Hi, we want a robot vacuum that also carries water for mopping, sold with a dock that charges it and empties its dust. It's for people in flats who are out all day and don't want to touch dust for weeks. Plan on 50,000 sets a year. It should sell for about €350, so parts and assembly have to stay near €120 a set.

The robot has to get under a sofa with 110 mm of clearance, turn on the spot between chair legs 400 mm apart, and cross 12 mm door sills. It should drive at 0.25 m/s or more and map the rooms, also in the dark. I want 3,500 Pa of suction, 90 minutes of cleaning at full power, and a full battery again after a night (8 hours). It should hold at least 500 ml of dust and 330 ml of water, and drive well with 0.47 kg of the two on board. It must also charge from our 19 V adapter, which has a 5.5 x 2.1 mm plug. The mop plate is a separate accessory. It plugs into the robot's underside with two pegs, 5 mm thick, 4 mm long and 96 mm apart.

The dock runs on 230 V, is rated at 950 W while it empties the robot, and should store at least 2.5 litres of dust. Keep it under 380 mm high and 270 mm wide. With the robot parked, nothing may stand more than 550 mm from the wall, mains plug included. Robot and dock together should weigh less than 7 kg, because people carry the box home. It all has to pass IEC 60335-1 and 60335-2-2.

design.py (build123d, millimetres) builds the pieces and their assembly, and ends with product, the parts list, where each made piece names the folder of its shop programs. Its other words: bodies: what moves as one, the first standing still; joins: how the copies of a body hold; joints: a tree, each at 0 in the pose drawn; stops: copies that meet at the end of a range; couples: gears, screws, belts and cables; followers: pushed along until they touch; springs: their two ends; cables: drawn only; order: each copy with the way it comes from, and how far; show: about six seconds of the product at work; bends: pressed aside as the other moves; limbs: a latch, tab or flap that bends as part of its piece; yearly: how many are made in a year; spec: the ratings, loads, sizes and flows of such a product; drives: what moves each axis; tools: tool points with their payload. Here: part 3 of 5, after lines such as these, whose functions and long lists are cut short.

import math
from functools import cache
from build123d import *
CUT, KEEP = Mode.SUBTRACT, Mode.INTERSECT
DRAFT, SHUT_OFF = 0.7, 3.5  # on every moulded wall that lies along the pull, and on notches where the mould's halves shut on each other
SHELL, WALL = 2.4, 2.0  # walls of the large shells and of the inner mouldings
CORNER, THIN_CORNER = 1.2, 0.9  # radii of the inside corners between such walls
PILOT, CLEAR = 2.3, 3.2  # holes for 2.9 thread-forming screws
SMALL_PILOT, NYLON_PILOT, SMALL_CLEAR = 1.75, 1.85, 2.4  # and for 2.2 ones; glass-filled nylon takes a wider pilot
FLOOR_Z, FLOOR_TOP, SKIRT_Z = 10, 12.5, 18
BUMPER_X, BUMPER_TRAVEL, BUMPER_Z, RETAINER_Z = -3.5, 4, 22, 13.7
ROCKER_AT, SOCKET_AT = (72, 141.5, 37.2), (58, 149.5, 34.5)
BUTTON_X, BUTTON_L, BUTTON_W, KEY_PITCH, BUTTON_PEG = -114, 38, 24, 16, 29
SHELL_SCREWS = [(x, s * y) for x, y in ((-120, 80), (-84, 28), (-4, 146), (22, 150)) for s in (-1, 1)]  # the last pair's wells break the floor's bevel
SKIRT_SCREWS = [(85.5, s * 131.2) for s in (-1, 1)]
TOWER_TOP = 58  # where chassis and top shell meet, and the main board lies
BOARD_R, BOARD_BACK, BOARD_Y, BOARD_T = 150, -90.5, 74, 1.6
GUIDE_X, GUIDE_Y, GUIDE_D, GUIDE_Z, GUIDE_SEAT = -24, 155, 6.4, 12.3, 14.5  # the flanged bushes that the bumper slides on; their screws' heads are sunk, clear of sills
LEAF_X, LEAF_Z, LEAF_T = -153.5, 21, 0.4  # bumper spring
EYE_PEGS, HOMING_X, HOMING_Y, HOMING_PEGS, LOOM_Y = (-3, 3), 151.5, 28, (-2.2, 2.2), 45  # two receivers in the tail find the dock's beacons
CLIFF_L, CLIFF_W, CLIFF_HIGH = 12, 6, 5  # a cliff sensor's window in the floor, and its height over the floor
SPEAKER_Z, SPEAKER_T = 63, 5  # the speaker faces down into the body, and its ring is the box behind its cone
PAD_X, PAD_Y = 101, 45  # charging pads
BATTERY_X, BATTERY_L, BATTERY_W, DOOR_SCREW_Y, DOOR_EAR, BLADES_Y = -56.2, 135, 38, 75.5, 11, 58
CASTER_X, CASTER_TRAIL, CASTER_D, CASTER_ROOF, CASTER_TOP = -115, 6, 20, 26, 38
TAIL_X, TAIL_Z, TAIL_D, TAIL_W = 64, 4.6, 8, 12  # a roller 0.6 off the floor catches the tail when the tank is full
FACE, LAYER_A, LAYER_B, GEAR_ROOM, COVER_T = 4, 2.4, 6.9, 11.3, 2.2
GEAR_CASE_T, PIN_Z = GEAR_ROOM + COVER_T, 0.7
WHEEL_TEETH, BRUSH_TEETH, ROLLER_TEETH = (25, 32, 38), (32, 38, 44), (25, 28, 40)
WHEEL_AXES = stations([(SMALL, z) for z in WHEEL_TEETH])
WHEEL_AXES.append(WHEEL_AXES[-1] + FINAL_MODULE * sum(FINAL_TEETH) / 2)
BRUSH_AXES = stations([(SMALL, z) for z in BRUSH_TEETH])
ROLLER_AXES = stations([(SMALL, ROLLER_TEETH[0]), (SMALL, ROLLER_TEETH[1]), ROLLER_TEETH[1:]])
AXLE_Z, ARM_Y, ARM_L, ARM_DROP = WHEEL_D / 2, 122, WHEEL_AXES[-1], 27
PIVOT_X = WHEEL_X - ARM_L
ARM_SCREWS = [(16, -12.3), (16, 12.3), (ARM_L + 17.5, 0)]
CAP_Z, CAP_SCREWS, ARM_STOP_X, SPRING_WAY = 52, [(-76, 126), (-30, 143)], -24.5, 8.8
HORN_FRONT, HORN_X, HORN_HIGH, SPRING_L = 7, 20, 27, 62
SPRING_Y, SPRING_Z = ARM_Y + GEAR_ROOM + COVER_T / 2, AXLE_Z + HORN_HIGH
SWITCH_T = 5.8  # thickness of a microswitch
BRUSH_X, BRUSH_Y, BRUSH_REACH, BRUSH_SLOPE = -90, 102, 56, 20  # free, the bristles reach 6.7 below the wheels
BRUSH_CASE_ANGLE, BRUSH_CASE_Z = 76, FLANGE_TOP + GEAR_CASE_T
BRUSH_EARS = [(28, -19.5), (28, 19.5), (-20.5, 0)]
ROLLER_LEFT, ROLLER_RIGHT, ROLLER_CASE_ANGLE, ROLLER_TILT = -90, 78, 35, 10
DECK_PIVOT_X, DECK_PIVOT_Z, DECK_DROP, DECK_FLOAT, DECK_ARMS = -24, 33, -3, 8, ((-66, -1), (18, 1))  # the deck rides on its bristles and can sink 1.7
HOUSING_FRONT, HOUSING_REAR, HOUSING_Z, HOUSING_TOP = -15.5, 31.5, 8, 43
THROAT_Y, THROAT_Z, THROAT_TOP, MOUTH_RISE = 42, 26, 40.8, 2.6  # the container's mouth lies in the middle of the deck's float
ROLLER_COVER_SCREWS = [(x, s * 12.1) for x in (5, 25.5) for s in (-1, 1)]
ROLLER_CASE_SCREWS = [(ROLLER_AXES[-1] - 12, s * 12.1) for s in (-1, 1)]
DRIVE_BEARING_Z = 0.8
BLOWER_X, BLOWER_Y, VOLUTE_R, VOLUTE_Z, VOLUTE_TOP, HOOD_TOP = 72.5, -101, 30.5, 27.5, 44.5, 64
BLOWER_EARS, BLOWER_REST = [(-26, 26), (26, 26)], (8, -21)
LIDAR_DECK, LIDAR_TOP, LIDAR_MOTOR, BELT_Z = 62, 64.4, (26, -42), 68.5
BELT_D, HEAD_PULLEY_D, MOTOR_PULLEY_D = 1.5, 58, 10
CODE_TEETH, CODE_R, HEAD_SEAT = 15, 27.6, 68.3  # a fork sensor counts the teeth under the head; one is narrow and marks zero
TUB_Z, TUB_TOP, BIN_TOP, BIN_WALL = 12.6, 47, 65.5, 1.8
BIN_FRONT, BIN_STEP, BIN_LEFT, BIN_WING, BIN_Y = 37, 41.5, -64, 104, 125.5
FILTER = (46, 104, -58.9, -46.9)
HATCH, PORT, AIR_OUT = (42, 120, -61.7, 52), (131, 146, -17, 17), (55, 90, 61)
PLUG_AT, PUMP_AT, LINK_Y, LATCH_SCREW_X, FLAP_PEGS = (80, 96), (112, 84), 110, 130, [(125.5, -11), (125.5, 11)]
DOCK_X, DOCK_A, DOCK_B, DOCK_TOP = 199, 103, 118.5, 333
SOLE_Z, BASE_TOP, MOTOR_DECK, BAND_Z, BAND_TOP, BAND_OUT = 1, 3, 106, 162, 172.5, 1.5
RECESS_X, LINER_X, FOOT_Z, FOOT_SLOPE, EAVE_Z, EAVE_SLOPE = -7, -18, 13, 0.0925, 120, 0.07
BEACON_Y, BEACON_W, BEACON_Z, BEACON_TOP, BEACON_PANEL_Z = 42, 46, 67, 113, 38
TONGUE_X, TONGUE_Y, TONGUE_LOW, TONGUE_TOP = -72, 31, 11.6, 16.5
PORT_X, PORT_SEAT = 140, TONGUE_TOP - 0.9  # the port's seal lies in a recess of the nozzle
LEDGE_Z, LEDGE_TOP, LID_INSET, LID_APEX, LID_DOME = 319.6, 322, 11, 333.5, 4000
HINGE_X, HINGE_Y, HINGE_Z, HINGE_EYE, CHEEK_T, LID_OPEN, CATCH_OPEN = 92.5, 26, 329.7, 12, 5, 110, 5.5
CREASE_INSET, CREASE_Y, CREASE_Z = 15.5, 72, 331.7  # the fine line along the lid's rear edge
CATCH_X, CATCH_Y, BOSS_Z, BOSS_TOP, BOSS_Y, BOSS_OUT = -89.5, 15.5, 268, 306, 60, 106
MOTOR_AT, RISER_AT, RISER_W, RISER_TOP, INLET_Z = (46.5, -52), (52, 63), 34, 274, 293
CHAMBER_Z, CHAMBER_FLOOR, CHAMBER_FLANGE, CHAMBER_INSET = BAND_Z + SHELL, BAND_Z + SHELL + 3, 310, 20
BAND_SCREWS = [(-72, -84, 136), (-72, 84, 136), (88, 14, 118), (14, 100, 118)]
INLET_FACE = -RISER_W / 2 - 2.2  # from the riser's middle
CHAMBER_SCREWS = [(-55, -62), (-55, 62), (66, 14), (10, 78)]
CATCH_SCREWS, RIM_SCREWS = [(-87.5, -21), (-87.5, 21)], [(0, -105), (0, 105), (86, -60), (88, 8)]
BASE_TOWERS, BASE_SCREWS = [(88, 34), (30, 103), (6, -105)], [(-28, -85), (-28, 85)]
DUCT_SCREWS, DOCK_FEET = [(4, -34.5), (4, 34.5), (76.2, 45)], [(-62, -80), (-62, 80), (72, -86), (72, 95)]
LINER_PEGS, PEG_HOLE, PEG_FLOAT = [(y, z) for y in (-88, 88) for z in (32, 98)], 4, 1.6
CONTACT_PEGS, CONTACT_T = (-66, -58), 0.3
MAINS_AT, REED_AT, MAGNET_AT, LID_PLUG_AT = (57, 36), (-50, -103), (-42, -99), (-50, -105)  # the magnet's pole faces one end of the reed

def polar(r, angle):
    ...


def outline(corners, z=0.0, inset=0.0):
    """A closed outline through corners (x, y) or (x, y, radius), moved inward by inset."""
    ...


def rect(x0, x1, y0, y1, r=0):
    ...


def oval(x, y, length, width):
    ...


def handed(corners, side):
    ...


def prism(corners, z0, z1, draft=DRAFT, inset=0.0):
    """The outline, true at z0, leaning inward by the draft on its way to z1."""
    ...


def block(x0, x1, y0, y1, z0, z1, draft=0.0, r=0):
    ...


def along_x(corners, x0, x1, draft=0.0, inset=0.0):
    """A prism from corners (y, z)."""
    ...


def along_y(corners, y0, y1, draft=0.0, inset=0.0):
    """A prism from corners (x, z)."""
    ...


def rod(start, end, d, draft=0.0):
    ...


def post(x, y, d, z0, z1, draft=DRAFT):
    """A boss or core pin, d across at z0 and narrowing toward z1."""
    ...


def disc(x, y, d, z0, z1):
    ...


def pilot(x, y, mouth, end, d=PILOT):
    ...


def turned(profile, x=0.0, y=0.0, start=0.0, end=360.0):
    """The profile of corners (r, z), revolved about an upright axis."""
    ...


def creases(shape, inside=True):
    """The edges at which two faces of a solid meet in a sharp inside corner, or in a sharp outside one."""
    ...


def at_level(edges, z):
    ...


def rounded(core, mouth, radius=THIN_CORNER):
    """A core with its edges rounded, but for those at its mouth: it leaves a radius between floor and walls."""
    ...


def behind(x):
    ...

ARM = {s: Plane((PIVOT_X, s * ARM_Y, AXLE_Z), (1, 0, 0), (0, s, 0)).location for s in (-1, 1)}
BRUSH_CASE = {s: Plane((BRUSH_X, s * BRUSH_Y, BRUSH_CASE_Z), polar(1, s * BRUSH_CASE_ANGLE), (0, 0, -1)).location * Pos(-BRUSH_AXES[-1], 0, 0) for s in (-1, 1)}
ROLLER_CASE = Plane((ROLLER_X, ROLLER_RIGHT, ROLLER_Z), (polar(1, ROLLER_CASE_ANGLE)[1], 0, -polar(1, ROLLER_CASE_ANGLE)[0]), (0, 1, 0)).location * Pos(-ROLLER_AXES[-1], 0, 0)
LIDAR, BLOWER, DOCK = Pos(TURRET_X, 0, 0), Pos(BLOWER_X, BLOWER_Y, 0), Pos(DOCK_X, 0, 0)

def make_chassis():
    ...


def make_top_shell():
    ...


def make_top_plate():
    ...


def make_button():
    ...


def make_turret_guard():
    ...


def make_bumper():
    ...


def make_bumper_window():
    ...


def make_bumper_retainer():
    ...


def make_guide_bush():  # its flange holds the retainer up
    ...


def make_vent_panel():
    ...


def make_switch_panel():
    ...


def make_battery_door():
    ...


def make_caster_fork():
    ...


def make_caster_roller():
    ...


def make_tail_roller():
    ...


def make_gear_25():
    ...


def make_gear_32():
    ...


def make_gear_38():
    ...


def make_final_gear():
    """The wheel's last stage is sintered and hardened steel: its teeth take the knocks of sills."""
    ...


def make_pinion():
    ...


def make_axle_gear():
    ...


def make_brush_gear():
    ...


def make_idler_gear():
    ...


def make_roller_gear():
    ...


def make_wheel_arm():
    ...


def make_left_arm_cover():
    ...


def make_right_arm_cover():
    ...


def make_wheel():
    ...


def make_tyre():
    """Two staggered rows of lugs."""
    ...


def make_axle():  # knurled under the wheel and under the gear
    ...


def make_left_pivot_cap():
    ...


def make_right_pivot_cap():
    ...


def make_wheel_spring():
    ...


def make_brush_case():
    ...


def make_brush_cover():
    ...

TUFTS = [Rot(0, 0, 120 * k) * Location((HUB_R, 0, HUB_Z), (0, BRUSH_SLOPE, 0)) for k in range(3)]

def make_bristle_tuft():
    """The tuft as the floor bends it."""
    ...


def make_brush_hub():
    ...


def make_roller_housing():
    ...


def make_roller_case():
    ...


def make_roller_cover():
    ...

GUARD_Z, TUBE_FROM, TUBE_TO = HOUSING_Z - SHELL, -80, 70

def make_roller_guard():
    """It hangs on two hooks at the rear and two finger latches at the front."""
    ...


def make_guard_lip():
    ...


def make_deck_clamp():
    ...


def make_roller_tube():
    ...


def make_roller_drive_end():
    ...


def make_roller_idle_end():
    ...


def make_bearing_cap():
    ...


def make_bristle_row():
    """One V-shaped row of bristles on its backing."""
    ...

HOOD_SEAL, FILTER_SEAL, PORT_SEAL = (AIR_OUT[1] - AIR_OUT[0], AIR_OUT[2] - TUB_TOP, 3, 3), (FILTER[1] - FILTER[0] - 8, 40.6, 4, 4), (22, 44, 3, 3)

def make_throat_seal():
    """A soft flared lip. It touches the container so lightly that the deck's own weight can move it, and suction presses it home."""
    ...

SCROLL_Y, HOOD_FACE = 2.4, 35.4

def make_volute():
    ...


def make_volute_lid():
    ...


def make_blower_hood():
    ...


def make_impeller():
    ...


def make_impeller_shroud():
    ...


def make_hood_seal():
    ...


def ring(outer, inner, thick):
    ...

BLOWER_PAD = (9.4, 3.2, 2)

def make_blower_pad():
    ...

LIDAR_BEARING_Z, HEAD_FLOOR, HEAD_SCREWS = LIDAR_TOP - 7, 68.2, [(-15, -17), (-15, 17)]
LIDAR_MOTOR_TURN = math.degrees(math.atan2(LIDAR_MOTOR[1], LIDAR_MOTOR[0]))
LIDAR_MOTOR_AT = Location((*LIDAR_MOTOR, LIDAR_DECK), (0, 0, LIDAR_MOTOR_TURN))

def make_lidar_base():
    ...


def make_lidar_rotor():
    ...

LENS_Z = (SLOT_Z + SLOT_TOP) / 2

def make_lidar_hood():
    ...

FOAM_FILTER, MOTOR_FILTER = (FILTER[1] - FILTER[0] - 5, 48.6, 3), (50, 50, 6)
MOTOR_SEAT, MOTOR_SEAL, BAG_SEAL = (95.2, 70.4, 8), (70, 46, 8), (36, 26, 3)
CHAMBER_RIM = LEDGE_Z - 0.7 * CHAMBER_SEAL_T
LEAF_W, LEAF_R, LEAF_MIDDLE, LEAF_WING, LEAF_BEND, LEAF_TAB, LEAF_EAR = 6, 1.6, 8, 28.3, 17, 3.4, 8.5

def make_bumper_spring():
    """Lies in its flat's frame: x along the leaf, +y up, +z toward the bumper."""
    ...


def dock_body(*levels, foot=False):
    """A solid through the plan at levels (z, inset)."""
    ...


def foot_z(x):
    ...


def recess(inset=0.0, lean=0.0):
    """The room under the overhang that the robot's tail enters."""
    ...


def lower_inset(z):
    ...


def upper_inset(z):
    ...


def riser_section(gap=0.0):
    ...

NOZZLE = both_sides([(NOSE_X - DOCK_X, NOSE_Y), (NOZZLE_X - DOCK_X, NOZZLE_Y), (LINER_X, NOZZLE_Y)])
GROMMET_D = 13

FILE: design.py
def beacon_opening(y, grow=0.0):
    return rect(y - BEACON_W / 2 - grow, y + BEACON_W / 2 + grow, BEACON_Z - grow, BEACON_TOP + grow)


LINER_PLAN = rect(LINER_X, 30, 1 - DOCK_B, DOCK_B - 1, 12)


@cache
def make_liner():
    with BuildPart() as liner:
        add(prism(LINER_PLAN, 0, 130, 0))
        add(prism(LINER_PLAN, 0, 130, 0, WALL), mode=CUT)
        add(recess(0.05), mode=KEEP)
        add(block(-30, 0, -TONGUE_Y - 0.2, TONGUE_Y + 0.2, 0, TONGUE_TOP + 0.2), mode=CUT)
        for y in (-BEACON_Y, BEACON_Y):
            add([along_x(beacon_opening(y), -20, -10), along_x(rect(y - BEACON_W / 2, y + BEACON_W / 2, BEACON_PANEL_Z, BEACON_Z + 1), -20, LINER_X + 0.5)], mode=CUT)
        for y, z in LINER_PEGS:
            add([rod((LINER_X + 1, y, z), (RECESS_X, y, z), 4.4, 0.9), rod((RECESS_X, y, z), (RECESS_X + 2.9, y, z), 3.88), along_x(rect(y - 0.8, y + 0.8, z - 5, z + 5), LINER_X + 1, RECESS_X, DRAFT)])
    return liner.part


@cache
def make_beacon_window():
    with BuildPart() as window:
        add([along_x(beacon_opening(0, 3.5), LINER_X + WALL, LINER_X + 3.2), along_x(beacon_opening(0, 1.5), LINER_X + WALL, RECESS_X - 2, 2)])
        add(along_x(beacon_opening(0), LINER_X + WALL, RECESS_X - 3.5, 2), mode=CUT)
        fillet(creases(window.part), 0.7)
    return window.part


@cache
def make_tongue():
    """The white tongue is the mouth of the floor duct, which runs on to the riser."""
    x, y = RISER_AT
    plan = [(TONGUE_X, -TONGUE_Y), (22, -TONGUE_Y, 20), (x + 20.5, 34, 20), (x + 20.5, y + 20.5, 7), (x - 20.5, y + 20.5, 7), (x - 20.5, 52, 10), (12, TONGUE_Y, 10), (TONGUE_X, TONGUE_Y)]
    roof = lambda down: along_y([(-80, 0), (100, 0), (100, TONGUE_TOP - down), (LINER_X - 2, TONGUE_TOP - down), (-48, TONGUE_LOW - down), (-80, TONGUE_LOW - down)], -120, 120)
    with BuildPart() as tongue:
        add(prism(plan, BASE_TOP, 20) & roof(0))
        add(prism(NOZZLE, BASE_TOP, TONGUE_TOP))  # the middle stays level, which leaves a duct higher than the robot's ground clearance
        add([post(px, py, 8.6, 4.2, 11.5) for px, py in DUCT_SCREWS] + [prism(riser_section(2.2), TONGUE_TOP, 26)])
        add([prism(plan, BASE_TOP, 20, inset=WALL) & roof(WALL), prism(NOZZLE, BASE_TOP, TONGUE_TOP - WALL, inset=WALL)], mode=CUT)
        add([prism(riser_section(0.1), 26, TONGUE_TOP), prism(riser_section(-2), 14, 17, 0)], mode=CUT)
        middle, half_x, half_y = PORT_X - DOCK_X, PORT_SEAL[0] / 2, PORT_SEAL[1] / 2
        add([block(middle - half_x, middle + half_x, -half_y, half_y, 13, 18, r=1), block(middle - half_x - 3.1, middle + half_x + 3.1, -half_y - 3.1, half_y + 3.1, PORT_SEAT, 18, r=3)], mode=CUT)
        add([pilot(px, py, 4.2, 10.2, SMALL_PILOT) for px, py in DUCT_SCREWS], mode=CUT)
    return tongue.part


@cache
def make_dock_base():
    with BuildPart() as base:
        add(dock_body((SOLE_Z, lower_inset(0) + 2.7), (BASE_TOP, lower_inset(0) + 2.7), foot=True) & behind(-90))
        add([disc(x, y, 10.4, BASE_TOP, 5) for x, y in BASE_TOWERS] + [disc(x, y, 7.4, BASE_TOP, 4.2).cut(make_tongue()) for x, y in BASE_SCREWS + DUCT_SCREWS])
        add([disc(x, y, 1.9, BASE_TOP, 4.6) for x in CONTACT_PEGS for y in (-PAD_Y, PAD_Y)])
        add([block(x - 0.8, x + 0.8, -100, -45, BASE_TOP, 6) for x in (20, 45, 70)] + [block(x - 0.7, x + 0.7, s * 56, s * 104, BASE_TOP, foot_z(x) - 2.6, 1) for x in (-62, -42) for s in (-1, 1)])
        add([disc(x, y, 6.4, 0, 3) for x, y in BASE_TOWERS] + [disc(x, y, CLEAR, 0, 6) for x, y in BASE_TOWERS], mode=CUT)
        add([disc(x, y, 4.8, 0, 2.4) for x, y in BASE_SCREWS + DUCT_SCREWS] + [disc(x, y, SMALL_CLEAR, 0, 6) for x, y in BASE_SCREWS + DUCT_SCREWS], mode=CUT)
    return base.part


@cache
def make_band():
    with BuildPart() as band:
        add(dock_body((BAND_Z, -BAND_OUT - 0.3), (BAND_TOP, -BAND_OUT - 0.15)))
        add(rounded(dock_body((CHAMBER_Z, 1.5), (BAND_TOP, 1.35)), BAND_TOP, CORNER), mode=CUT)
        # locating ribs, screw wells and passages
        for angle, reach in ((0, DOCK_A), (90, DOCK_B), (180, DOCK_A), (270, DOCK_B)):
            add([block(reach - 8, reach - 1.1, -0.9, 0.9, CHAMBER_Z, BAND_TOP, DRAFT).rotate(Axis.Z, angle), block(reach - 7.9, reach - 1.8, -0.78, 0.78, BAND_TOP, BAND_TOP + 3).rotate(Axis.Z, angle)])
        add([post(x, y, 11, BAND_Z, top) for x, y, top in BAND_SCREWS] + [post(x, y, 6.4, BAND_Z, BAND_Z - 8) for x, y in CHAMBER_SCREWS])
        chamfer(at_level(creases(band.part), BAND_Z), THIN_CORNER)
        add(post(0, 0, 11, CHAMBER_Z, CHAMBER_Z - 0.8, 30), mode=CUT)  # room for the scar of the bag chamber's sprue
        add([post(x, y, 7.6, CHAMBER_Z, top + SHELL) for x, y, top in BAND_SCREWS] + [disc(x, y, CLEAR, top, top + 3) for x, y, top in BAND_SCREWS], mode=CUT)
        add([pilot(x, y, CHAMBER_Z, BAND_Z - 6.4) for x, y in CHAMBER_SCREWS], mode=CUT)
        add([disc(*MOTOR_AT, MOTOR_SEAL[0] + 2, 160, 166), prism(riser_section(0.3), 160, 166, 0), block(-4, 4, -3, 3, 160, 166).moved(Pos(*LID_PLUG_AT))], mode=CUT)
    return band.part


def catch_notch():
    half = CATCH_Y + 0.4
    return prism([(-100.1, -half, 7.9), (CATCH_X + 2, -half), (CATCH_X + 2, half), (-100.1, half, 7.9)], LEDGE_Z - 1, DOCK_TOP + 1, -DRAFT, 0.15)


BOSS_PEGS = [(y, (BOSS_Z + BOSS_TOP) / 2) for y in (-36, 36)]
CHEEKS = [s * HINGE_Y + k * (HINGE_EYE + CHEEK_T + 0.4) / 2 for s in (-1, 1) for k in (-1, 1)]
TENON_FRONT, TENON_REAR, SLEEVE_Z = 84.8, 92.2, 313


@cache
def make_upper_shell():
    top = upper_inset(DOCK_TOP)
    with BuildPart() as shell:
        add(dock_body((BAND_TOP, upper_inset(BAND_TOP)), (DOCK_TOP - 1.3, top), (DOCK_TOP - 0.4, top + 0.4), (DOCK_TOP, top + 1.3)))
        add(dock_body((LEDGE_TOP, 9.5), (DOCK_TOP - 0.6, 5.1), (DOCK_TOP + 0.1, 4.4)), mode=CUT)  # the groove round the lid
        add(dock_body((BAND_TOP, upper_inset(BAND_TOP) + SHELL), (330.4, top + SHELL)).cut(dock_body((LEDGE_Z, 7.9), (330.4, 4.3))), mode=CUT)
        add([dock_body((LEDGE_Z - 1, 27), (LEDGE_TOP + 1, 27)), catch_notch()], mode=CUT)
        # bosses, sleeves for the hinges and holes
        bosses = [(x, y, CHAMBER_FLANGE + WALL) for x, y in CATCH_SCREWS] + [(x, y, CHAMBER_FLANGE) for x, y in RIM_SCREWS]
        add([post(x, y, 6.2, LEDGE_Z, z) for x, y, z in bosses])
        add([block(TENON_FRONT - 1.3, TENON_REAR + 1.9, y - CHEEK_T / 2 - 1.9, y + CHEEK_T / 2 + 1.9, LEDGE_Z, SLEEVE_Z, DRAFT) for y in CHEEKS])
        add([pilot(x, y, z, LEDGE_Z + 1.4) for x, y, z in bosses] + [rod((98, y, z), (106, y, z), 4) for y, z in BOSS_PEGS], mode=CUT)
        add([block(TENON_FRONT - 0.04, TENON_REAR + 0.04, y - CHEEK_T / 2 - 0.04, y + CHEEK_T / 2 + 0.04, SLEEVE_Z, LEDGE_TOP + 1, -0.55) for y in CHEEKS], mode=CUT)
    return shell.part


@cache
def make_rear_boss():
    pad = rect(-BOSS_Y, BOSS_Y, BOSS_Z, BOSS_TOP, 12)
    lofted = lambda *levels: Solid.make_loft([outline(pad, x, inset) for x, inset in levels], ruled=True).moved(Plane.YZ.location)
    with BuildPart() as boss:
        add(lofted((99, 0), (103.5, 2.6), (105.3, 5.5), (BOSS_OUT, 10)))
        add(lofted((99, 2.2), (102.8, 4.6), (BOSS_OUT - 1.8, 10)), mode=CUT)
        add(dock_body((BAND_TOP, upper_inset(BAND_TOP)), (DOCK_TOP - 1.3, upper_inset(DOCK_TOP))), mode=CUT)
        add([rod((BOSS_OUT - 1, y, z), (99.2, y, z), 3.95, 0.6) for y, z in BOSS_PEGS])
    return boss.part


def lid_dome(down=0.0):
    r = LID_DOME - down
    with BuildSketch(Plane.XZ) as section:
        with BuildLine():
            edge = (160, LID_APEX - LID_DOME + math.sqrt(r * r - 160 ** 2))
            RadiusArc((0, LID_APEX - down), edge, r)
            Polyline(edge, (160, 300), (0, 300), (0, LID_APEX - down))
        make_face()
    return Solid.revolve(section.sketch.face(), 360, Axis.Z)


def lid_ribs(reach_x, reach_y, z):
    """The grid that carries the vacuum's 540 N to the seal."""
    return [block(-reach_x, reach_x, y - 0.75, y + 0.75, 331.5, z, DRAFT) for y in (-60, -22, 22, 60)] + [block(x - 0.75, x + 0.75, -reach_y, reach_y, 331.5, z, DRAFT) for x in (-35, 0, 35)]


def hinge_bore(y):
    return rod((HINGE_X, y - HINGE_EYE / 2 - 1, HINGE_Z), (HINGE_X, y + HINGE_EYE / 2 + 1, HINGE_Z), 2.15)


@cache
def make_dock_lid():
    skirt = 326.4
    dip = oval(CATCH_X, 0, 19, 2 * CATCH_Y)
    with BuildPart() as room:
        add(dock_body((LEDGE_TOP, LID_INSET + WALL - 0.1), (329.4, LID_INSET + WALL), (DOCK_TOP, LID_INSET + 5)) & lid_dome(SHELL))
        add(block(70, 110, -110, 110, LEDGE_TOP, HINGE_Z))  # no skirt along the hinge
        add(dock_body((324.6, 23.7), (DOCK_TOP, 23.6)).cut(dock_body((324, 25.3), (DOCK_TOP + 1, 25.4))), mode=CUT)  # the bead that presses the seal
        add([rib & dock_body((320, 24.5), (340, 24.5)) for rib in lid_ribs(100, 100, 327)], mode=CUT)
        add([prism(dip, DOCK_TOP, 328.4, 20, -2), post(*MAGNET_AT, 8.4, DOCK_TOP, 326.8)], mode=CUT)
    with BuildPart() as lid:
        add(dock_body((324, LID_INSET + 0.07), (HINGE_Z, LID_INSET), (330.6, LID_INSET + 0.05), (334, LID_INSET + 3.4)) & lid_dome())
        add(room.part, mode=CUT)
        add(lid_ribs(68, 86, 318))
        add(block(-110, 70, -120, 120, 320, skirt).cut(dock_body((319, 20), (330, 20))), mode=CUT)
        add([prism(dip, DOCK_TOP, 330.2, 35), block(-100, CATCH_X, -CATCH_Y - 0.5, CATCH_Y + 0.5, 320, 335, DRAFT)], mode=CUT)  # finger dip, and the catch's notch
        add([block(HINGE_X - 2.9, 100, y + k * HINGE_EYE / 2, y + k * (HINGE_EYE / 2 + CHEEK_T + 0.7), 328, 335) for y in (-HINGE_Y, HINGE_Y) for k in (-1, 1)], mode=CUT)
        for y in (-HINGE_Y, HINGE_Y):  # hinge eyes
            add(along_y(rect(HINGE_X - 4.6, HINGE_X + 2.6, HINGE_Z - 2.6, HINGE_Z + 2.6, 2.6), y - HINGE_EYE / 2, y + HINGE_EYE / 2))
            add(hinge_bore(y), mode=CUT)
        add(disc(*MAGNET_AT, 6.08, 326, 329.8), mode=CUT)
        crease = dock_body((CREASE_Z, CREASE_INSET), (334, CREASE_INSET - 0.5)).cut(dock_body((CREASE_Z - 1, CREASE_INSET + 0.3), (335, CREASE_INSET + 1.2)))
        add(crease & block(0, 110, -CREASE_Y, CREASE_Y, 335, CREASE_Z - 1, 10), mode=CUT)
    return lid.part


@cache
def make_hinge_cheek():
    """One on each side of an eye, under a steel pin: the four bear several times the 4 N on the open lid's edge that tip the dock. A tenon takes the moment, a barbed leg keeps it in its sleeve."""
    front, rear, r = TENON_FRONT, TENON_REAR, 2.5
    head = [(HINGE_X - 4.5, HINGE_Z - 3.6), (HINGE_X - r, HINGE_Z - 1.5), (HINGE_X - r, HINGE_Z + r, r), (HINGE_X + r, HINGE_Z + r, r), (HINGE_X + r, HINGE_Z - 0.5), (rear, LEDGE_TOP + 1)]
    tenon = [(rear, SLEEVE_Z), (rear - 0.6, SLEEVE_Z - 1), (front + 2.2, SLEEVE_Z - 1), (front + 2.2, LEDGE_TOP - 2, 0.5), (front + 1.1, LEDGE_TOP - 2, 0.5)]
    leg = [(front + 1.1, SLEEVE_Z - 2.4), (front + 0.2, SLEEVE_Z - 2.4), (front - 0.5, SLEEVE_Z - 0.05), (front, SLEEVE_Z - 0.05), (front, LEDGE_TOP), (front - 1.2, LEDGE_TOP), (front - 1.2, LEDGE_TOP + 1.4)]
    with BuildPart() as cheek:
        add(along_y([*head, *tenon, *leg], -CHEEK_T / 2, CHEEK_T / 2))
        add(rod((HINGE_X, -CHEEK_T, HINGE_Z), (HINGE_X, CHEEK_T, HINGE_Z), 1.98), mode=CUT)
    return cheek.part


def catch_width():
    return along_x([(-CATCH_Y - 0.2, CHAMBER_FLANGE), (CATCH_Y + 0.2, CHAMBER_FLANGE), (CATCH_Y, 330.4), (-CATCH_Y, 330.4)], -130, -60)


@cache
def make_lid_catch():
    with BuildPart() as catch:
        add(prism([(-98, -CATCH_Y, 7.5), (CATCH_X - 0.2, -CATCH_Y), (CATCH_X - 0.2, CATCH_Y), (-98, CATCH_Y, 7.5)], 330.4, DOCK_TOP - 0.3, 12))
        add(along_y([(CATCH_X + x, z) for x, z in ((-1, 330.4), (1.3, 330.4), (1.3, 330.6), (-0.7, 332.6), (-1, 332.6))], -9, 9))  # the barb lies over the lid's dip
        add(block(CATCH_X - 2.2, CATCH_X - 0.3, -20, 20, 330.4, CHAMBER_FLANGE, 0.6) & catch_width())  # spring leaf and foot
        add(block(CATCH_X - 1.9, CATCH_X + 5.5, -25, 25, CHAMBER_FLANGE, CHAMBER_FLANGE + WALL))
        add([disc(x, y, CLEAR, 305, 315) for x, y in CATCH_SCREWS], mode=CUT)
    return catch.part


@cache
def make_bag_chamber():
    under, floor = CHAMBER_FLANGE - SHELL, CHAMBER_FLOOR
    frame = rect(MOTOR_AT[0] - 26, MOTOR_AT[0] + 26, MOTOR_AT[1] - 26, MOTOR_AT[1] + 26, 5)
    with BuildPart() as chamber:
        add([dock_body((CHAMBER_Z, CHAMBER_INSET + 1.6), (under, CHAMBER_INSET)), dock_body((under, 8), (CHAMBER_FLANGE, 8)), dock_body((CHAMBER_FLANGE, CHAMBER_INSET - 0.3), (CHAMBER_RIM, CHAMBER_INSET - 0.15))])
        fillet(at_level(creases(chamber.part), CHAMBER_FLANGE), 0.6)  # the catch's foot lies close to the rim
        for angle, reach, places in ((0, DOCK_A, (-42, -14, 28, 48)), (90, DOCK_B, (-52, -26, 26, 52)), (180, DOCK_A, (-54, -36, -12, 12, 36, 54)), (270, DOCK_B, (-20, 20, 52))):  # ribs against the vacuum
            add([block(reach - 26, reach - 12, y - 1.9, y + 1.9, under, CHAMBER_Z + 20, 0.55).rotate(Axis.Z, angle) for y in places])
        fillet(creases(chamber.part) - at_level(chamber.edges(), under), CORNER)
        fillet(at_level(creases(chamber.part), under), THIN_CORNER)
        add(block(-99.4, -90, -CATCH_Y - 3, CATCH_Y + 3, under, CHAMBER_FLANGE, r=2))  # closes the gap under the catch
        add(rounded(dock_body((floor, CHAMBER_INSET + 1.6 + 2.5), (LEDGE_Z, CHAMBER_INSET + 2.4)), LEDGE_Z, CORNER), mode=CUT)
        add(prism(riser_section(2.2), floor, floor + 8))
        add(prism(frame, floor, floor + 3, 0).cut(prism(frame, floor, floor + 3, 0, 1.7)))
        add([block(-70, 8, y - 0.75, y + 0.75, floor, floor + MOTOR_FILTER[2], DRAFT) for y in (-45, -15, 15, 45)])  # ribs keep the bag off the floor
        add([prism(riser_section(0.05), CHAMBER_Z, floor + 8, -0.6), *[disc(x, y, CLEAR, 160, 170) for x, y in CHAMBER_SCREWS], *[disc(x, y, CLEAR, 300, 315) for x, y in CATCH_SCREWS + RIM_SCREWS]], mode=CUT)
        add([prism(oval(MOTOR_AT[0] + 7 * k, MOTOR_AT[1], 4.5, 2 * math.sqrt(22 ** 2 - (7 * abs(k) + 2) ** 2)), 160, floor + 1, 0) for k in range(-2, 3)], mode=CUT)
        add(prism(oval(REED_AT[0] + 16, REED_AT[1] - 7, 8, 18), 300, 315, 0), mode=CUT)  # the lid switch's lead is laid in from the side
    return chamber.part


@cache
def make_motor_capsule():
    step = MOTOR_DECK + SHELL
    with BuildPart() as capsule:
        add(turned([(0, 40), (41.3, 40), (42.1, step), (49.4, step), (50, BAND_Z), (48, BAND_Z), (47.4, step + WALL), (40.1, step + WALL), (39.3, 42), (0, 42)]))
        add(block(-45, -41, -1, 1, step, MOTOR_DECK - 2, DRAFT))  # key against the motor's starting jerk
        with BuildSketch(Plane.XY.offset(40)):
            with PolarLocations(26, 12):
                SlotOverall(18, 6)
        extrude(amount=WALL, mode=CUT)
        add([disc(0, y, 15, 39, 43) for y in (-26, 26)], mode=CUT)  # the mains leads are pushed onto the motor's tabs through these
    return capsule.part


@cache
def make_riser():
    with BuildPart() as riser:
        with BuildSketch():
            RectangleRounded(RISER_W, RISER_W, 4)
            RectangleRounded(RISER_W - 2 * WALL, RISER_W - 2 * WALL, 4 - WALL, mode=CUT)
        extrude(amount=RISER_TOP - TONGUE_TOP)
    return riser.part


@cache
def make_bag_inlet():
    """The riser's cap: its face has the port, and rails that the bag's collar slides down."""
    z0, z1, face = RISER_TOP - 10, 313, INLET_FACE
    body = rect(face, -face, face, -face, 6.2)
    with BuildPart() as inlet:
        add([prism(body, z0, z1, 0.55), block(face - 0.3, face + 2, -23.5, 23.5, z0, z1, 0.55), block(face - 6.7, face, -23.5, 23.5, z0, z0 + WALL)])
        add([prism(handed([(face + 1, 21), (face + 1, 23.5), (face - 6.7, 23.5), (face - 6.7, 18), (face - 4.35, 18), (face - 4.35, 21)], s), z0, z1 - 4, 0.55) for s in (-1, 1)])
        add([prism(body, z0, RISER_TOP, 0.55, 2.1), prism(body, RISER_TOP, z1 - WALL, 0.55, 2.9), rod((face - 1, 0, INLET_Z), (face + 6, 0, INLET_Z), 26, 1)], mode=CUT)
    return inlet.part



def solid(adds, cuts=()):
    with BuildPart() as part:
        add(adds)
        if cuts:
            add(list(cuts), mode=CUT)
    return part.part


def screw(d, length, head_d, head_h, point):
    """A pan head screw with a cross recess."""
    body = turned([(0, -length), (d * (0.1 if point > 1 else 0.38), -length), (d / 2, point - length), (d / 2, 0), (head_d / 2, 0), (head_d / 2, head_h * 0.55), (head_d / 3, head_h), (0, head_h)])
    return solid([body], [block(-head_d / 4, head_d / 4, -d / 9, d / 9, head_h * 0.4, 5).rotate(Axis.Z, a) for a in (0, 90)])


@cache
def make_tapping_screw(d, length):
    return screw(d, length, *{2.2: (4.2, 1.83), 2.9: (5.5, 2.41)}[d], 0.8 * d)


@cache
def make_pan_screw(d, length):
    return screw(d, length, *{2: (4, 1.6), 2.5: (5, 2.1)}[d], 0.12 * d)


@cache
def make_dowel(d, length):
    return solid([turned([(0, 0), (d * 0.4, 0), (d / 2, d / 10), (d / 2, length - d / 10), (d * 0.4, length), (0, length)])])


@cache
def make_ring(outer, inner, thick):
    return ring(outer, inner, thick)


@cache
def make_motor(d, length, boss_d, boss_h, shaft_d, thread, pitch, tabs):
    """A can motor: its face on z = 0, the can below, two threads along y."""
    can = turned([(0, boss_h), (boss_d / 2, boss_h), (boss_d / 2, 0), (d / 2, 0, 0.9), (d / 2, 2.5 - length), (d / 2 - 0.5, 2.5 - length), (d / 2 - 0.5, -length),
                  (boss_d / 2, -length), (boss_d / 2, -length - tabs / 2), (0, -length - tabs / 2)])
    terminals = [block(x - 0.2, x + 0.2, -1.4, 1.4, -length - tabs, -length) for x in (-d / 3, d / 3)]
    return solid([can, *terminals], [disc(0, 0, shaft_d + 0.04, -50, 5), *[disc(0, y, thread, -5, 0) for y in (-pitch, pitch)]])


@cache
def make_shaft(d, z0, z1):
    return solid([disc(0, 0, d, z0, z1)])


MOTOR_385, MOTOR_500, MOTOR_300, MOTOR_BLOWER = (27.7, 37.8, 10, 2, 2.3, 2.5, 8, 5), (32, 19.5, 10, 2, 2.3, 2.5, 8, 3), (24.4, 12.3, 6, 1.2, 2, 2, 8.5, 2.5), (28, 12, 8, 2, 3, 2, 8, 2)
ENCODER_Z = -42.2


@cache
def make_encoder_board():
    return solid([disc(0, 0, 26, 0, 1.6), block(-5, 5, 8.5, 12, -4, 0), block(-2, 2, -11, -8, -1.5, 0)],
                 [disc(0, 0, 10.6, -1, 2), *[block(x - 0.22, x + 0.22, -1.42, 1.42, -1, 2) for x in (-MOTOR_385[0] / 3, MOTOR_385[0] / 3)]])


@cache
def make_lidar_pulley():
    groove = (MOTOR_PULLEY_D - BELT_D) / 2
    return solid([turned([(0.98, -2.2), (6, -2.2), (6, -1.1), (groove, -0.8), (groove, 0.8), (6, 1.1), (6, 2.2), (0.98, 2.2)])])


@cache
def make_lidar_belt():
    span, big, small = math.hypot(*LIDAR_MOTOR), HEAD_PULLEY_D / 2, MOTOR_PULLEY_D / 2
    a = math.degrees(math.acos((big - small) / span))
    far = lambda angle: Vector(polar(small, angle)) + Vector(span, 0)
    with BuildPart() as belt:
        with BuildLine() as run:
            ThreePointArc(polar(big, a), (-big, 0), polar(big, -a))
            Line(polar(big, -a), far(-a))
            ThreePointArc(far(-a), far(0), far(a))
            Line(far(a), polar(big, a))
        with BuildSketch(Plane(run.line @ 0, z_dir=run.line % 0)):
            Circle(BELT_D / 2)
        sweep()
    return belt.part


@cache
def make_range_module():
    return solid([block(-8, 18, -19, 19, 0, 1.6, r=2), block(2, 18, -17, 17, 1.6, 21), *[rod((18, y, LENS_Z - HEAD_FLOOR), (23, y, LENS_Z - HEAD_FLOOR), 7) for y in (-11, 11)]], [disc(0, y, 3, -1, 3.2) for y in (-15, 15)])


@cache
def make_switch_case():
    return solid([block(-6.4, 6.4, -1.5, 5, 0, SWITCH_T), *[block(x - 0.6, x + 0.6, -5, -1.5, 2.65, 3.15) for x in (-5.08, 0, 5.08)]], [disc(x, 0, 2, -1, 7) for x in (-3.25, 3.25)])


LEVER_ROOT, LEVER_HELD, LEVER_SWING = (-5.4, 5.15), 9, 13


@cache
def make_switch_lever():
    return solid([prism([(-0.2, -0.15), (0.2, -0.15), (10.6, 2.35), (10.6, 2.65), (-0.2, 0.15)], 1.3, 4.5, 0)])


@cache
def make_cliff_sensor():
    window = rect(-CLIFF_L / 2, CLIFF_L / 2, -CLIFF_W / 2, CLIFF_W / 2)
    return solid([prism(window, -2.5, 0, 0, 0.1), prism(window, 0, CLIFF_HIGH, 0, -0.8)], [disc(s * CLIFF_L / 4, 0, 4, -2.5, -1.5) for s in (-1, 1)])


@cache
def make_obstacle_sensor():
    return solid([block(-2.5, 2.5, -5.5, 5.5, 0, 30), *[rod((2.5, y, 25), (3.5, y, 25), 4) for y in (-2.8, 2.8)]], [disc(0, y, 2.5, -1, 4) for y in EYE_PEGS])


@cache
def make_homing_receiver():
    return solid([block(-4, 4, -4, 4, -5.4, 0), rod((4, 0, -3.4), (5.5, 0, -3.4), 3.6)], [disc(-1.5, y, 2, -3, 1) for y in HOMING_PEGS])


@cache
def make_fork_sensor():
    return solid([block(-3.5, 3.5, -2, 2, 0, 3.7), block(-4.5, 4.5, -4, 4, -1.2, 0)], [block(-1.5, 1.5, -3, 3, 1.2, 5)])


@cache
def make_data_receiver():
    return solid([disc(0, 0, 7.6, 0, 0.8), disc(0, 0, 3, 0.8, 1.6)])


@cache
def make_uv_lamp():
    return solid([block(-3.9, 3.9, -17.9, 17.9, -2.5, 0), block(-5, 5, -19, 19, 0, 4)], [block(-2.5, 2.5, -15, 15, -2.5, -2)])


@cache
def make_speaker():
    return solid([turned([(0, -1), (12.5, -1), (12.5, 0), (14, 0), (14, -2), (8, -3.5), (8, -SPEAKER_T), (0, -SPEAKER_T)])])


@cache
def make_key_switch():
    return solid([block(-3, 3, -3, 3, 0, 3.5), disc(0, 0, 3.5, 3.5, 5)])


@cache
def make_battery():
    return solid([along_y(rect(-BATTERY_W / 2, BATTERY_W / 2, 0, BATTERY_W, 9.5), -BATTERY_L / 2, BATTERY_L / 2)])


@cache
def make_battery_connector():
    return solid([block(-3.9, 3.9, -5.9, 5.9, -2.8, 1.6), block(-5.5, 5.5, -7.5, 7.5, -2.4, -1.2)])


def panel_barbs(half):
    """Two barbs that snap behind a panel 1.5 thick, at the ends of a cut-out."""
    return [along_y([(s * (half - 0.2), -1.55), (s * (half + 0.5), -1.55), (s * (half - 0.2), -6)], -2.5, 2.5) for s in (-1, 1)]


@cache
def make_rocker_housing():
    tabs = [along_x([(1, -10), (1, -11.5), (-4, -11.5), (-4, -11), (0.5, -11), (0.5, -10)], x - 1.4, x + 1.4) for x in (0, 5)]  # bent aside, along the wall that screens them
    return solid([block(-9.5, 9.5, -7, 7, 0, 1.5, r=1), block(-6.65, 6.65, -4.15, 4.15, -10, 0), *panel_barbs(6.75), *tabs], [block(-6, 6, -3.7, 3.7, -3.5, 2)])


@cache
def make_rocker():
    return solid([along_y([(-5, -1.4), (5, -1.4), (5.4, 3.9), (0, 2.8), (-5.4, 1.9)], -3.55, 3.55)])


@cache
def make_dc_socket():
    return solid([block(-7, 7, -4.8, 4.8, 0, 1.5), block(-4.9, 4.9, -3.9, 3.9, -12, 0), *panel_barbs(5), *[block(x - 0.2, x + 0.2, -1, 1, -15, -12) for x in (-3, 3)]], [disc(0, 0, 6, -8, 2).cut(disc(0, 0, 2, -8, 0))])


@cache
def make_hepa_filter():
    length = FILTER[1] - FILTER[0]
    pleats = [block(x - 0.8, x + 0.8, 10, 13, 3, 45.6) for x in range(5, int(length) - 3, 3)]
    return solid([block(0, length, 0, FILTER[3] - FILTER[2], 0, 48.6)], [block(2, length - 2, -1, 3, 2, 46.8), *pleats])


@cache
def make_pump():
    return solid([disc(0, 0, 16, 0, 30), disc(0, 0, 4, -BIN_WALL, 0), rod((0, 0, 2.5), (0, 11, 2.5), 4)], [disc(0, 0, 2, -3, 2.5), rod((0, 0, 2.5), (0, 12, 2.5), 2)])


@cache
def make_link_pads():
    return solid([block(0, 3, -5, 5, 0, 6)])


@cache
def make_link_pins():
    return solid([block(-3.4, -0.7, -5, 5, 0, 6), block(-1.4, -0.7, -8, 8, 0, 6), *[rod((-0.7, y, 3), (0, y, 3), 1.6) for y in (-2.5, 2.5)]])


VACUUM_Z = MOTOR_DECK + SHELL + WALL + MOTOR_SEAT[2]
VACUUM_H = CHAMBER_Z - 0.7 * MOTOR_SEAL[2] - VACUUM_Z  # the bag chamber's floor squeezes the seal

@cache
def make_vacuum_motor():
    """Fan case above z = 0, motor frame below it."""
    case = turned([(19, VACUUM_H), (46, VACUUM_H, 4), (46, 0), (36, 0), (36, -48), (14, -62), (14, -66), (4.1, -66), (4.1, -54), (19, -54), (19, 0), (4.1, 0), (4.1, 12), (44, 12), (44, VACUUM_H - 1.5), (19, VACUUM_H - 1.5)])
    return solid([case, turned([(4.1, -3), (20, -3), (20, 1), (4.1, 1)]), *[block(-2.4, 2.4, y - 0.4, y + 0.4, -60, -50) for y in (-26, 26)]], [disc(*polar(27, 45 + 90 * k), 12, -70, 13) for k in range(4)])


@cache
def make_vacuum_rotor():
    blades = [block(14, 42, -0.4, 0.4, 15, 29).rotate(Axis.Z, 40 * k) for k in range(9)]
    return solid([turned([(0, -64), (4, -64), (4, -52), (11, -52), (11, -40), (18.4, -40), (18.4, -8), (4, -8), (4, 12.2), (8, 12.2), (8, 14), (42.5, 14), (42.5, 15), (7, 15), (5, 22), (0, 22)]), *blades])


BAG_Z, BAG_TOP = CHAMBER_FLOOR + MOTOR_FILTER[2], 314


@cache
def make_dust_bag():
    """Nonwoven bag with its card collar."""
    x, y = RISER_AT
    face = x + INLET_FACE
    plan = [(-73, -88, 19), (73, -88, 19), (73, 34, 8), (face - 7, 34, 4), (face - 7, 88, 8), (-73, 88, 19)]
    neck = lambda d: rod((face - 0.3, y, INLET_Z), (face - 9, y, INLET_Z), d)
    return solid([prism(plan, BAG_Z, BAG_TOP, 0).cut(prism(plan, BAG_Z + 0.5, BAG_TOP - 0.5, 0, 0.5)), block(face - 4.3, face - 2.2, y - 20.7, y + 20.7, RISER_TOP - 8, 312), rod((face - 3, y, INLET_Z), (face - 7.5, y, INLET_Z), 28)], [neck(26)])


@cache
def make_power_supply():
    return solid([block(-19, 19, -33, 33, 0, 1.6), block(-9, 9, -8, 10, 1.6, 19), disc(4, -20, 13, 1.6, 20), disc(-8, 20, 8, 1.6, 14), block(-16, -8, -22, -12, 1.6, 11), block(2, 10, 18, 25, 1.6, 10)],
                 [disc(s * 15.5, s * 29, SMALL_CLEAR, -1, 3) for s in (-1, 1)])


@cache
def make_relay():
    return solid([block(-11, 11, -21, 21, 0, 1.6), block(-8, 8, -13, 7, 1.6, 17), block(-8, 8, 8, 14, 1.6, 10)], [disc(0, s * 18, SMALL_CLEAR, -1, 3) for s in (-1, 1)])


@cache
def make_beacon():
    return solid([along_x(rect(-7.8, 7.8, -4.8, 4.8), 0, 2.8), along_x(rect(-10, 10, -7, 7), 2.8, 6), *[rod((0, y, 0), (-0.3, y, 0), 4) for y in (-4, 4)]])


@cache
def make_mains_inlet():
    """Snap-in inlet to IEC 60320 C18 with a fuse drawer below it, for a cut-out of 27.5 x 31.5."""
    pins = lambda x0, x1, thick, high: [along_x(rect(y - thick / 2, y + thick / 2, -high / 2, high / 2), x0, x1) for y in (-7, 7)]
    mouth = along_x([(-12, -8), (12, -8), (12, 4), (8, 8), (-8, 8), (-12, 4)], 2, -15)
    drawer = along_x(rect(-12, 12, -20, -10), 2, 0.7).cut(along_x(rect(-11.5, 11.5, -19.5, -11.5), 2, 0.7))
    barbs = [along_y([(x, z), (x, z + s * 0.9), (-8, z)], -4, 4) for x, z, s in ((-2.8, 9.6, 1), (-2.5, -21.1, -1))]
    return solid([along_x(rect(-13.45, 13.45, -21.3, 9.8, 2), 0, -18), along_x(rect(-15.2, 15.2, -22.9, 11.4, 2), 0, 1.5), *barbs, *pins(-18, -24, 0.8, 4.8)], [mouth.cut(*pins(-3, -15, 2, 4)), drawer])


@cache
def make_reed_switch():
    return solid([block(-8, 8, -2.5, 2.5, 0, 5)])


@cache
def make_lid_plug():
    barbs = [along_y([(s * 3.8, -SHELL - 0.05), (s * 4.5, -SHELL - 0.05), (s * 3.8, -6)], -1.5, 1.5) for s in (-1, 1)]
    return solid([block(-3.9, 3.9, -2.9, 2.9, -7, 9), block(-5.5, 5.5, -3.5, 3.5, 0, 1.2), *barbs])


@cache
def make_grommet():
    r = GROMMET_D / 2
    barbs = [along_y([(s * (r - 0.4), -0.05), (s * (r + 0.5), -0.05), (s * (r - 0.4), -3)], -1.5, 1.5) for s in (-1, 1)]
    return solid([turned([(4.2, -3), (r - 0.08, -3), (r - 0.08, SHELL), (r + 1.5, SHELL), (r + 1, SHELL + 1.5), (4.2, SHELL + 1.5)]), *barbs])


@cache
def make_magnet():
    return solid([turned([(0, 0), (2.85, 0), (3, 0.2), (3, 2.8), (2.85, 3), (0, 3)])])


@cache
def make_foot():
    return solid([turned([(0, -SOLE_Z), (5.05, -SOLE_Z), (6, 0), (0, 0)])])


# ---------------------------------------------------------------- where the copies stand

FLIP, BOTH = Rot(180, 0, 0), (-1, 1)  # copy 1 is the left one, copy 2 the right
BUMPER, CASTER = Pos(BUMPER_X, 0, 0), Pos(CASTER_X, 0, 0)
AXLE = {s: ARM[s] * Pos(ARM_L, 0, 0) for s in BOTH}
BRUSH_GEAR_TURN = {s: teeth * 360 / BRUSH_TEETH[-1] for s, teeth in ((-1, 2), (1, 31))}
BRUSH = {s: Location((BRUSH_X, s * BRUSH_Y, 0), (0, 0, s * BRUSH_CASE_ANGLE - BRUSH_GEAR_TURN[s])) for s in BOTH}
ROLLER = ROLLER_CASE * Pos(ROLLER_AXES[-1], 0, -ROLLER_RIGHT)  # its z is the robot's y
IDLE_END = ROLLER * Pos(0, 0, TUBE_FROM) * FLIP
WHEEL_BEARINGS = [AXLE[s] * Pos(0, 0, z) for s in BOTH for z in (-2, GEAR_ROOM)]
ROCKER, SOCKET = (Plane(at, (0, 0, 1), (0, 1, 0)).location for at in (ROCKER_AT, SOCKET_AT))
BLOWER_MOTOR, DOCK_MOTOR = BLOWER * Location((0, 0, VOLUTE_Z), (0, 0, 90)), DOCK * Pos(*MOTOR_AT, 0)
LINK = Pos(BIN_STEP + 0.4, LINK_Y, 41)
TUB_FLOOR, CLAMP_Z, BOARD_TOP = TUB_Z + BIN_WALL, DECK_PIVOT_Z + 2.6, TOWER_TOP + BOARD_T


def upright(case, x):
    return case * Pos(x, 0, LAYER_A)


def flipped(case, x):
    return case * Pos(x, 0, LAYER_B + FACE) * FLIP


def down(points, z, frame=Location()):
    """The places of screws that point down the frame's z."""
    return [frame * Pos(x, y, z) for x, y in points]


def up(points, z, frame=Location()):
    return [place * FLIP for place in down(points, z, frame)]


def pair(y, x=0):
    return [(x, -y), (x, y)]


if __name__ == "__main__":
    short, long, large = make_tapping_screw(2.2, 6.5), make_tapping_screw(2.2, 9.5), make_tapping_screw(2.9, 9.5)
    motor_screw, small_motor_screw, pin = make_pan_screw(2.5, 5), make_pan_screw(2, 5), make_dowel(2, 12)
    inner_684, outer_684 = make_ring(5.6, 4, 4), make_ring(9, 5.7, 4)
    assembly = Compound(children=[
        Location() * make_chassis(),  # Chassis-1
        Location() * make_top_shell(),  # Top shell-1
        Location() * make_top_plate(),  # Top plate-1
        Pos(BUTTON_X, 0, 0) * make_button(),  # Button-1
        Location() * make_vent_panel(),  # Vent panel-1
        Location() * make_switch_panel(),  # Switch panel-1
        *[place * large for place in up(SHELL_SCREWS, TOWER_TOP - SHELL)],  # Shell screw
        *[place * long for place in up(SKIRT_SCREWS, TOWER_TOP - SHELL)],  # Skirt screw
        BUMPER * make_bumper(),  # Bumper-1
        BUMPER * make_bumper_window(),  # Bumper window-1
        BUMPER * make_bumper_retainer(),  # Bumper retainer-1
        Plane((LEAF_X, 0, LEAF_Z + LEAF_W / 2), (0, -1, 0), (-1, 0, 0)).location * make_bumper_spring(),  # Bumper spring-1
        Pos(LEAF_X + 7, 0, LEAF_Z + 8 + LEAF_T) * short,  # Spring screw-1
        *[place * make_guide_bush() for place in down(pair(GUIDE_Y, GUIDE_X), 0)],  # Guide bush
        *[place * short for place in up(pair(GUIDE_Y, GUIDE_X), GUIDE_SEAT)],  # Guide screw
        Pos(BATTERY_X, 0, 0) * make_battery_door(),  # Battery door-1
        *[place * short for place in up(pair(DOOR_SCREW_Y, BATTERY_X), FLOOR_Z + WALL)],  # Door screw
        CASTER * make_caster_fork(),  # Caster fork-1
        CASTER * Location((CASTER_TRAIL, 0, CASTER_D / 2), (90, 0, 0)) * make_caster_roller(),  # Caster roller-1
        CASTER * Location((CASTER_TRAIL, 10, CASTER_D / 2), (90, 0, 0)) * make_dowel(3, 20),  # Caster pin-1
        CASTER * Pos(0, 0, CASTER_TOP + 0.2) * make_ring(9, 4.3, 0.8),  # Caster washer-1
        CASTER * Pos(0, 0, CASTER_TOP + 1) * large,  # Caster screw-1
        Location((TAIL_X, 0, TAIL_Z), (90, 0, 0)) * make_tail_roller(),  # Tail roller-1
        Location((TAIL_X, 9, TAIL_Z), (90, 0, 0)) * make_dowel(2, 18),  # Tail pin-1
        *[ARM[s] * make_wheel_arm() for s in BOTH],  # Wheel arm
        ARM[-1] * make_left_arm_cover(),  # Left arm cover-1
        ARM[1] * make_right_arm_cover(),  # Right arm cover-1
        *[place * long for s in BOTH for place in down(ARM_SCREWS, GEAR_CASE_T, ARM[s])],  # Arm screw
        *[ARM[s] * Pos(x, 0, PIN_Z) * pin for s in BOTH for x in WHEEL_AXES[:-1]],  # Arm pin
        *[ARM[s] * make_motor(*MOTOR_385) for s in BOTH],  # Wheel motor
        *[ARM[s] * make_shaft(2.3, ENCODER_Z - 3.8, 7) for s in BOTH],  # Wheel motor shaft
        *[place * motor_screw for s in BOTH for place in down(pair(8), WALL, ARM[s])],  # Wheel motor screw
        *[ARM[s] * Pos(0, 0, ENCODER_Z) * make_encoder_board() for s in BOTH],  # Encoder board
        *[ARM[s] * Pos(0, 0, ENCODER_Z - 3.6) * make_ring(15, 2.28, 3) for s in BOTH],  # Encoder magnet
        *[upright(case, 0) * make_pinion() for case in (*ARM.values(), *BRUSH_CASE.values(), ROLLER_CASE)],  # Pinion
        *[upright(case, WHEEL_AXES[0]) * make_gear_25() for case in (*ARM.values(), ROLLER_CASE)],  # Gear 25
        *[place * make_gear_32() for place in (*[flipped(ARM[s], WHEEL_AXES[1]) for s in BOTH], *[upright(BRUSH_CASE[s], BRUSH_AXES[0]) for s in BOTH])],  # Gear 32
        *[flipped(BRUSH_CASE[s], BRUSH_AXES[1]) * make_gear_38() for s in BOTH],  # Gear 38
        *[upright(ARM[s], WHEEL_AXES[2]) * make_final_gear() for s in BOTH],  # Final gear
        *[flipped(ARM[s], ARM_L) * make_axle_gear() for s in BOTH],  # Axle gear
        *[AXLE[s] * make_axle() for s in BOTH],  # Axle
        *[place * inner_684 for place in WHEEL_BEARINGS],  # Wheel bearing inner
        *[place * outer_684 for place in WHEEL_BEARINGS],  # Wheel bearing outer
        *[AXLE[s] * make_wheel() for s in BOTH],  # Wheel
        *[AXLE[s] * make_tyre() for s in BOTH],  # Tyre
        Location() * make_left_pivot_cap(),  # Left pivot cap-1
        Location() * make_right_pivot_cap(),  # Right pivot cap-1
        *[place * large for s in BOTH for place in down(handed(CAP_SCREWS, s), CAP_Z + SHELL)],  # Cap screw
        *[Location((PIVOT_X + HORN_X + 0.6, s * SPRING_Y, SPRING_Z), (0, 90, 0)) * make_wheel_spring() for s in BOTH],  # Wheel spring
        *[BRUSH_CASE[s] * make_brush_case() for s in BOTH],  # Brush case
        *[BRUSH_CASE[s] * make_brush_cover() for s in BOTH],  # Brush cover
        *[place * long for s in BOTH for place in up(BRUSH_EARS, GEAR_ROOM - WALL, BRUSH_CASE[s])],  # Brush case screw
        *[BRUSH_CASE[s] * make_motor(*MOTOR_500) for s in BOTH],  # Brush motor
        *[place * motor_screw for s in BOTH for place in down(pair(8), WALL, BRUSH_CASE[s])],  # Brush motor screw
        *[BRUSH_CASE[s] * Pos(x, 0, PIN_Z) * pin for s in BOTH for x in BRUSH_AXES[:-1]],  # Brush pin
        *[BRUSH_CASE[s] * make_shaft(2.3, -19, 7) for s in BOTH],  # Brush motor shaft
        *[upright(BRUSH_CASE[s], BRUSH_AXES[-1]) * Rot(0, 0, BRUSH_GEAR_TURN[s]) * make_brush_gear() for s in BOTH],  # Brush gear
        *[BRUSH[s] * make_brush_hub() for s in BOTH],  # Brush hub
        *[BRUSH[s] * place * make_bristle_tuft() for s in BOTH for place in TUFTS],  # Bristle tuft
        *[BRUSH[s] * Pos(0, 0, 8.6) * FLIP * short for s in BOTH],  # Brush screw
        Location() * make_roller_housing(),  # Roller housing-1
        ROLLER_CASE * make_roller_case(),  # Roller case-1
        ROLLER_CASE * make_roller_cover(),  # Roller cover-1
        *[place * long for place in down(ROLLER_COVER_SCREWS, GEAR_CASE_T, ROLLER_CASE)],  # Roller cover screw
        *[place * long for place in up(ROLLER_CASE_SCREWS, -SHELL, ROLLER_CASE)],  # Roller case screw
        ROLLER_CASE * make_motor(*MOTOR_385),  # Roller motor-1
        ROLLER_CASE * make_shaft(2.3, -37, 7),  # Roller motor shaft-1
        *[place * motor_screw for place in down(pair(8), WALL, ROLLER_CASE)],  # Roller motor screw
        *[ROLLER_CASE * Pos(x, 0, PIN_Z) * pin for x in ROLLER_AXES[:-1]],  # Roller pin
        flipped(ROLLER_CASE, ROLLER_AXES[1]) * make_idler_gear(),  # Idler gear-1
        flipped(ROLLER_CASE, ROLLER_AXES[2]) * make_roller_gear(),  # Roller gear-1
        ROLLER_CASE * Pos(ROLLER_AXES[-1], 0, DRIVE_BEARING_Z) * make_ring(14.4, 12, 4),  # Drive bearing inner-1
        ROLLER_CASE * Pos(ROLLER_AXES[-1], 0, DRIVE_BEARING_Z) * make_ring(18, 14.5, 4),  # Drive bearing outer-1
        ROLLER * Pos(0, 0, TUBE_FROM) * make_roller_tube(),  # Roller tube-1
        ROLLER * Pos(0, 0, TUBE_TO) * make_roller_drive_end(),  # Roller drive end-1
        IDLE_END * make_roller_idle_end(),  # Roller idle end-1
        IDLE_END * Pos(0, 0, 2.5) * inner_684,  # Roller bearing inner-1
        IDLE_END * Pos(0, 0, 2.5) * outer_684,  # Roller bearing outer-1
        IDLE_END * Pos(0, 0, 2.5) * make_bearing_cap(),  # Bearing cap-1
        *[ROLLER * Location((0, 0, (TUBE_FROM + TUBE_TO) / 2), (0, 0, 90 * k)) * make_bristle_row() for k in range(4)],  # Bristle row
        Location() * make_roller_guard(),  # Roller guard-1
        Pos(HOUSING_REAR - 3.5, (TUBE_FROM + TUBE_TO) / 2, GUARD_Z - 4) * make_guard_lip(),  # Guard lip-1
        Plane((HOUSING_REAR, 0, (THROAT_Z + THROAT_TOP) / 2), (0, 1, 0), (1, 0, 0)).location * make_throat_seal(),  # Throat seal-1
        *[Location((DECK_PIVOT_X, y + way * 11, CLAMP_Z), (0, 0, 90 - 90 * way)) * make_deck_clamp() for y, way in DECK_ARMS],  # Deck clamp
        *[Pos(DECK_PIVOT_X, y + way * 11, CLAMP_Z + SHELL) * large for y, way in DECK_ARMS],  # Clamp screw
        BLOWER * make_volute(),  # Volute-1
        BLOWER * make_volute_lid(),  # Volute lid-1
        BLOWER * make_blower_hood(),  # Blower hood-1
        BLOWER_MOTOR * make_motor(*MOTOR_BLOWER),  # Blower motor-1
        BLOWER_MOTOR * make_shaft(3, -11, 10),  # Blower motor shaft-1
        BLOWER * make_impeller(),  # Impeller-1
        BLOWER * make_impeller_shroud(),  # Impeller shroud-1
        *[place * small_motor_screw for place in down(pair(8), WALL, BLOWER_MOTOR)],  # Blower motor screw
        *[place * make_blower_pad() for place in down([*BLOWER_EARS, BLOWER_REST], VOLUTE_Z - BLOWER_PAD[2], BLOWER)],  # Blower pad
        *[place * make_tapping_screw(2.9, 13) for place in down(BLOWER_EARS, VOLUTE_Z + WALL, BLOWER)],  # Blower screw
        Plane((BLOWER_X, BLOWER_Y + HOOD_FACE - 0.2, (TUB_TOP + AIR_OUT[2]) / 2), (1, 0, 0), (0, 1, 0)).location * make_hood_seal(),  # Hood seal-1
        LIDAR * make_lidar_base(),  # Lidar base-1
        LIDAR * make_lidar_rotor(),  # Lidar rotor-1
        LIDAR * make_lidar_hood(),  # Lidar hood-1
        LIDAR * Pos(0, 0, HEAD_FLOOR) * make_range_module(),  # Range module-1
        *[place * short for place in up(HEAD_SCREWS, HEAD_SEAT, LIDAR)],  # Head screw
        LIDAR * Pos(0, 0, LIDAR_BEARING_Z) * make_ring(28.8, 25, 7),  # Lidar bearing inner-1
        LIDAR * Pos(0, 0, LIDAR_BEARING_Z) * make_ring(37, 28.9, 7),  # Lidar bearing outer-1
        *[LIDAR * Pos(0, 0, z) * make_ring(21, 8, 1) for z in (56, 57.6)],  # Induction coil
        LIDAR * Pos(0, 0, 56) * make_data_receiver(),  # Data receiver-1
        LIDAR * Pos(-CODE_R, 0, LIDAR_DECK) * make_fork_sensor(),  # Fork sensor-1
        LIDAR * LIDAR_MOTOR_AT * make_motor(*MOTOR_300),  # Lidar motor-1
        LIDAR * LIDAR_MOTOR_AT * make_shaft(2, -12, 8.7),  # Lidar motor shaft-1
        *[place * small_motor_screw for place in down(pair(8.5), SHELL, LIDAR * LIDAR_MOTOR_AT)],  # Lidar motor screw
        LIDAR * Pos(*LIDAR_MOTOR, BELT_Z) * make_lidar_pulley(),  # Lidar pulley-1
        LIDAR * Location((0, 0, BELT_Z), (0, 0, LIDAR_MOTOR_TURN)) * make_lidar_belt(),  # Lidar belt-1
        LIDAR * make_turret_guard(),  # Turret guard-1
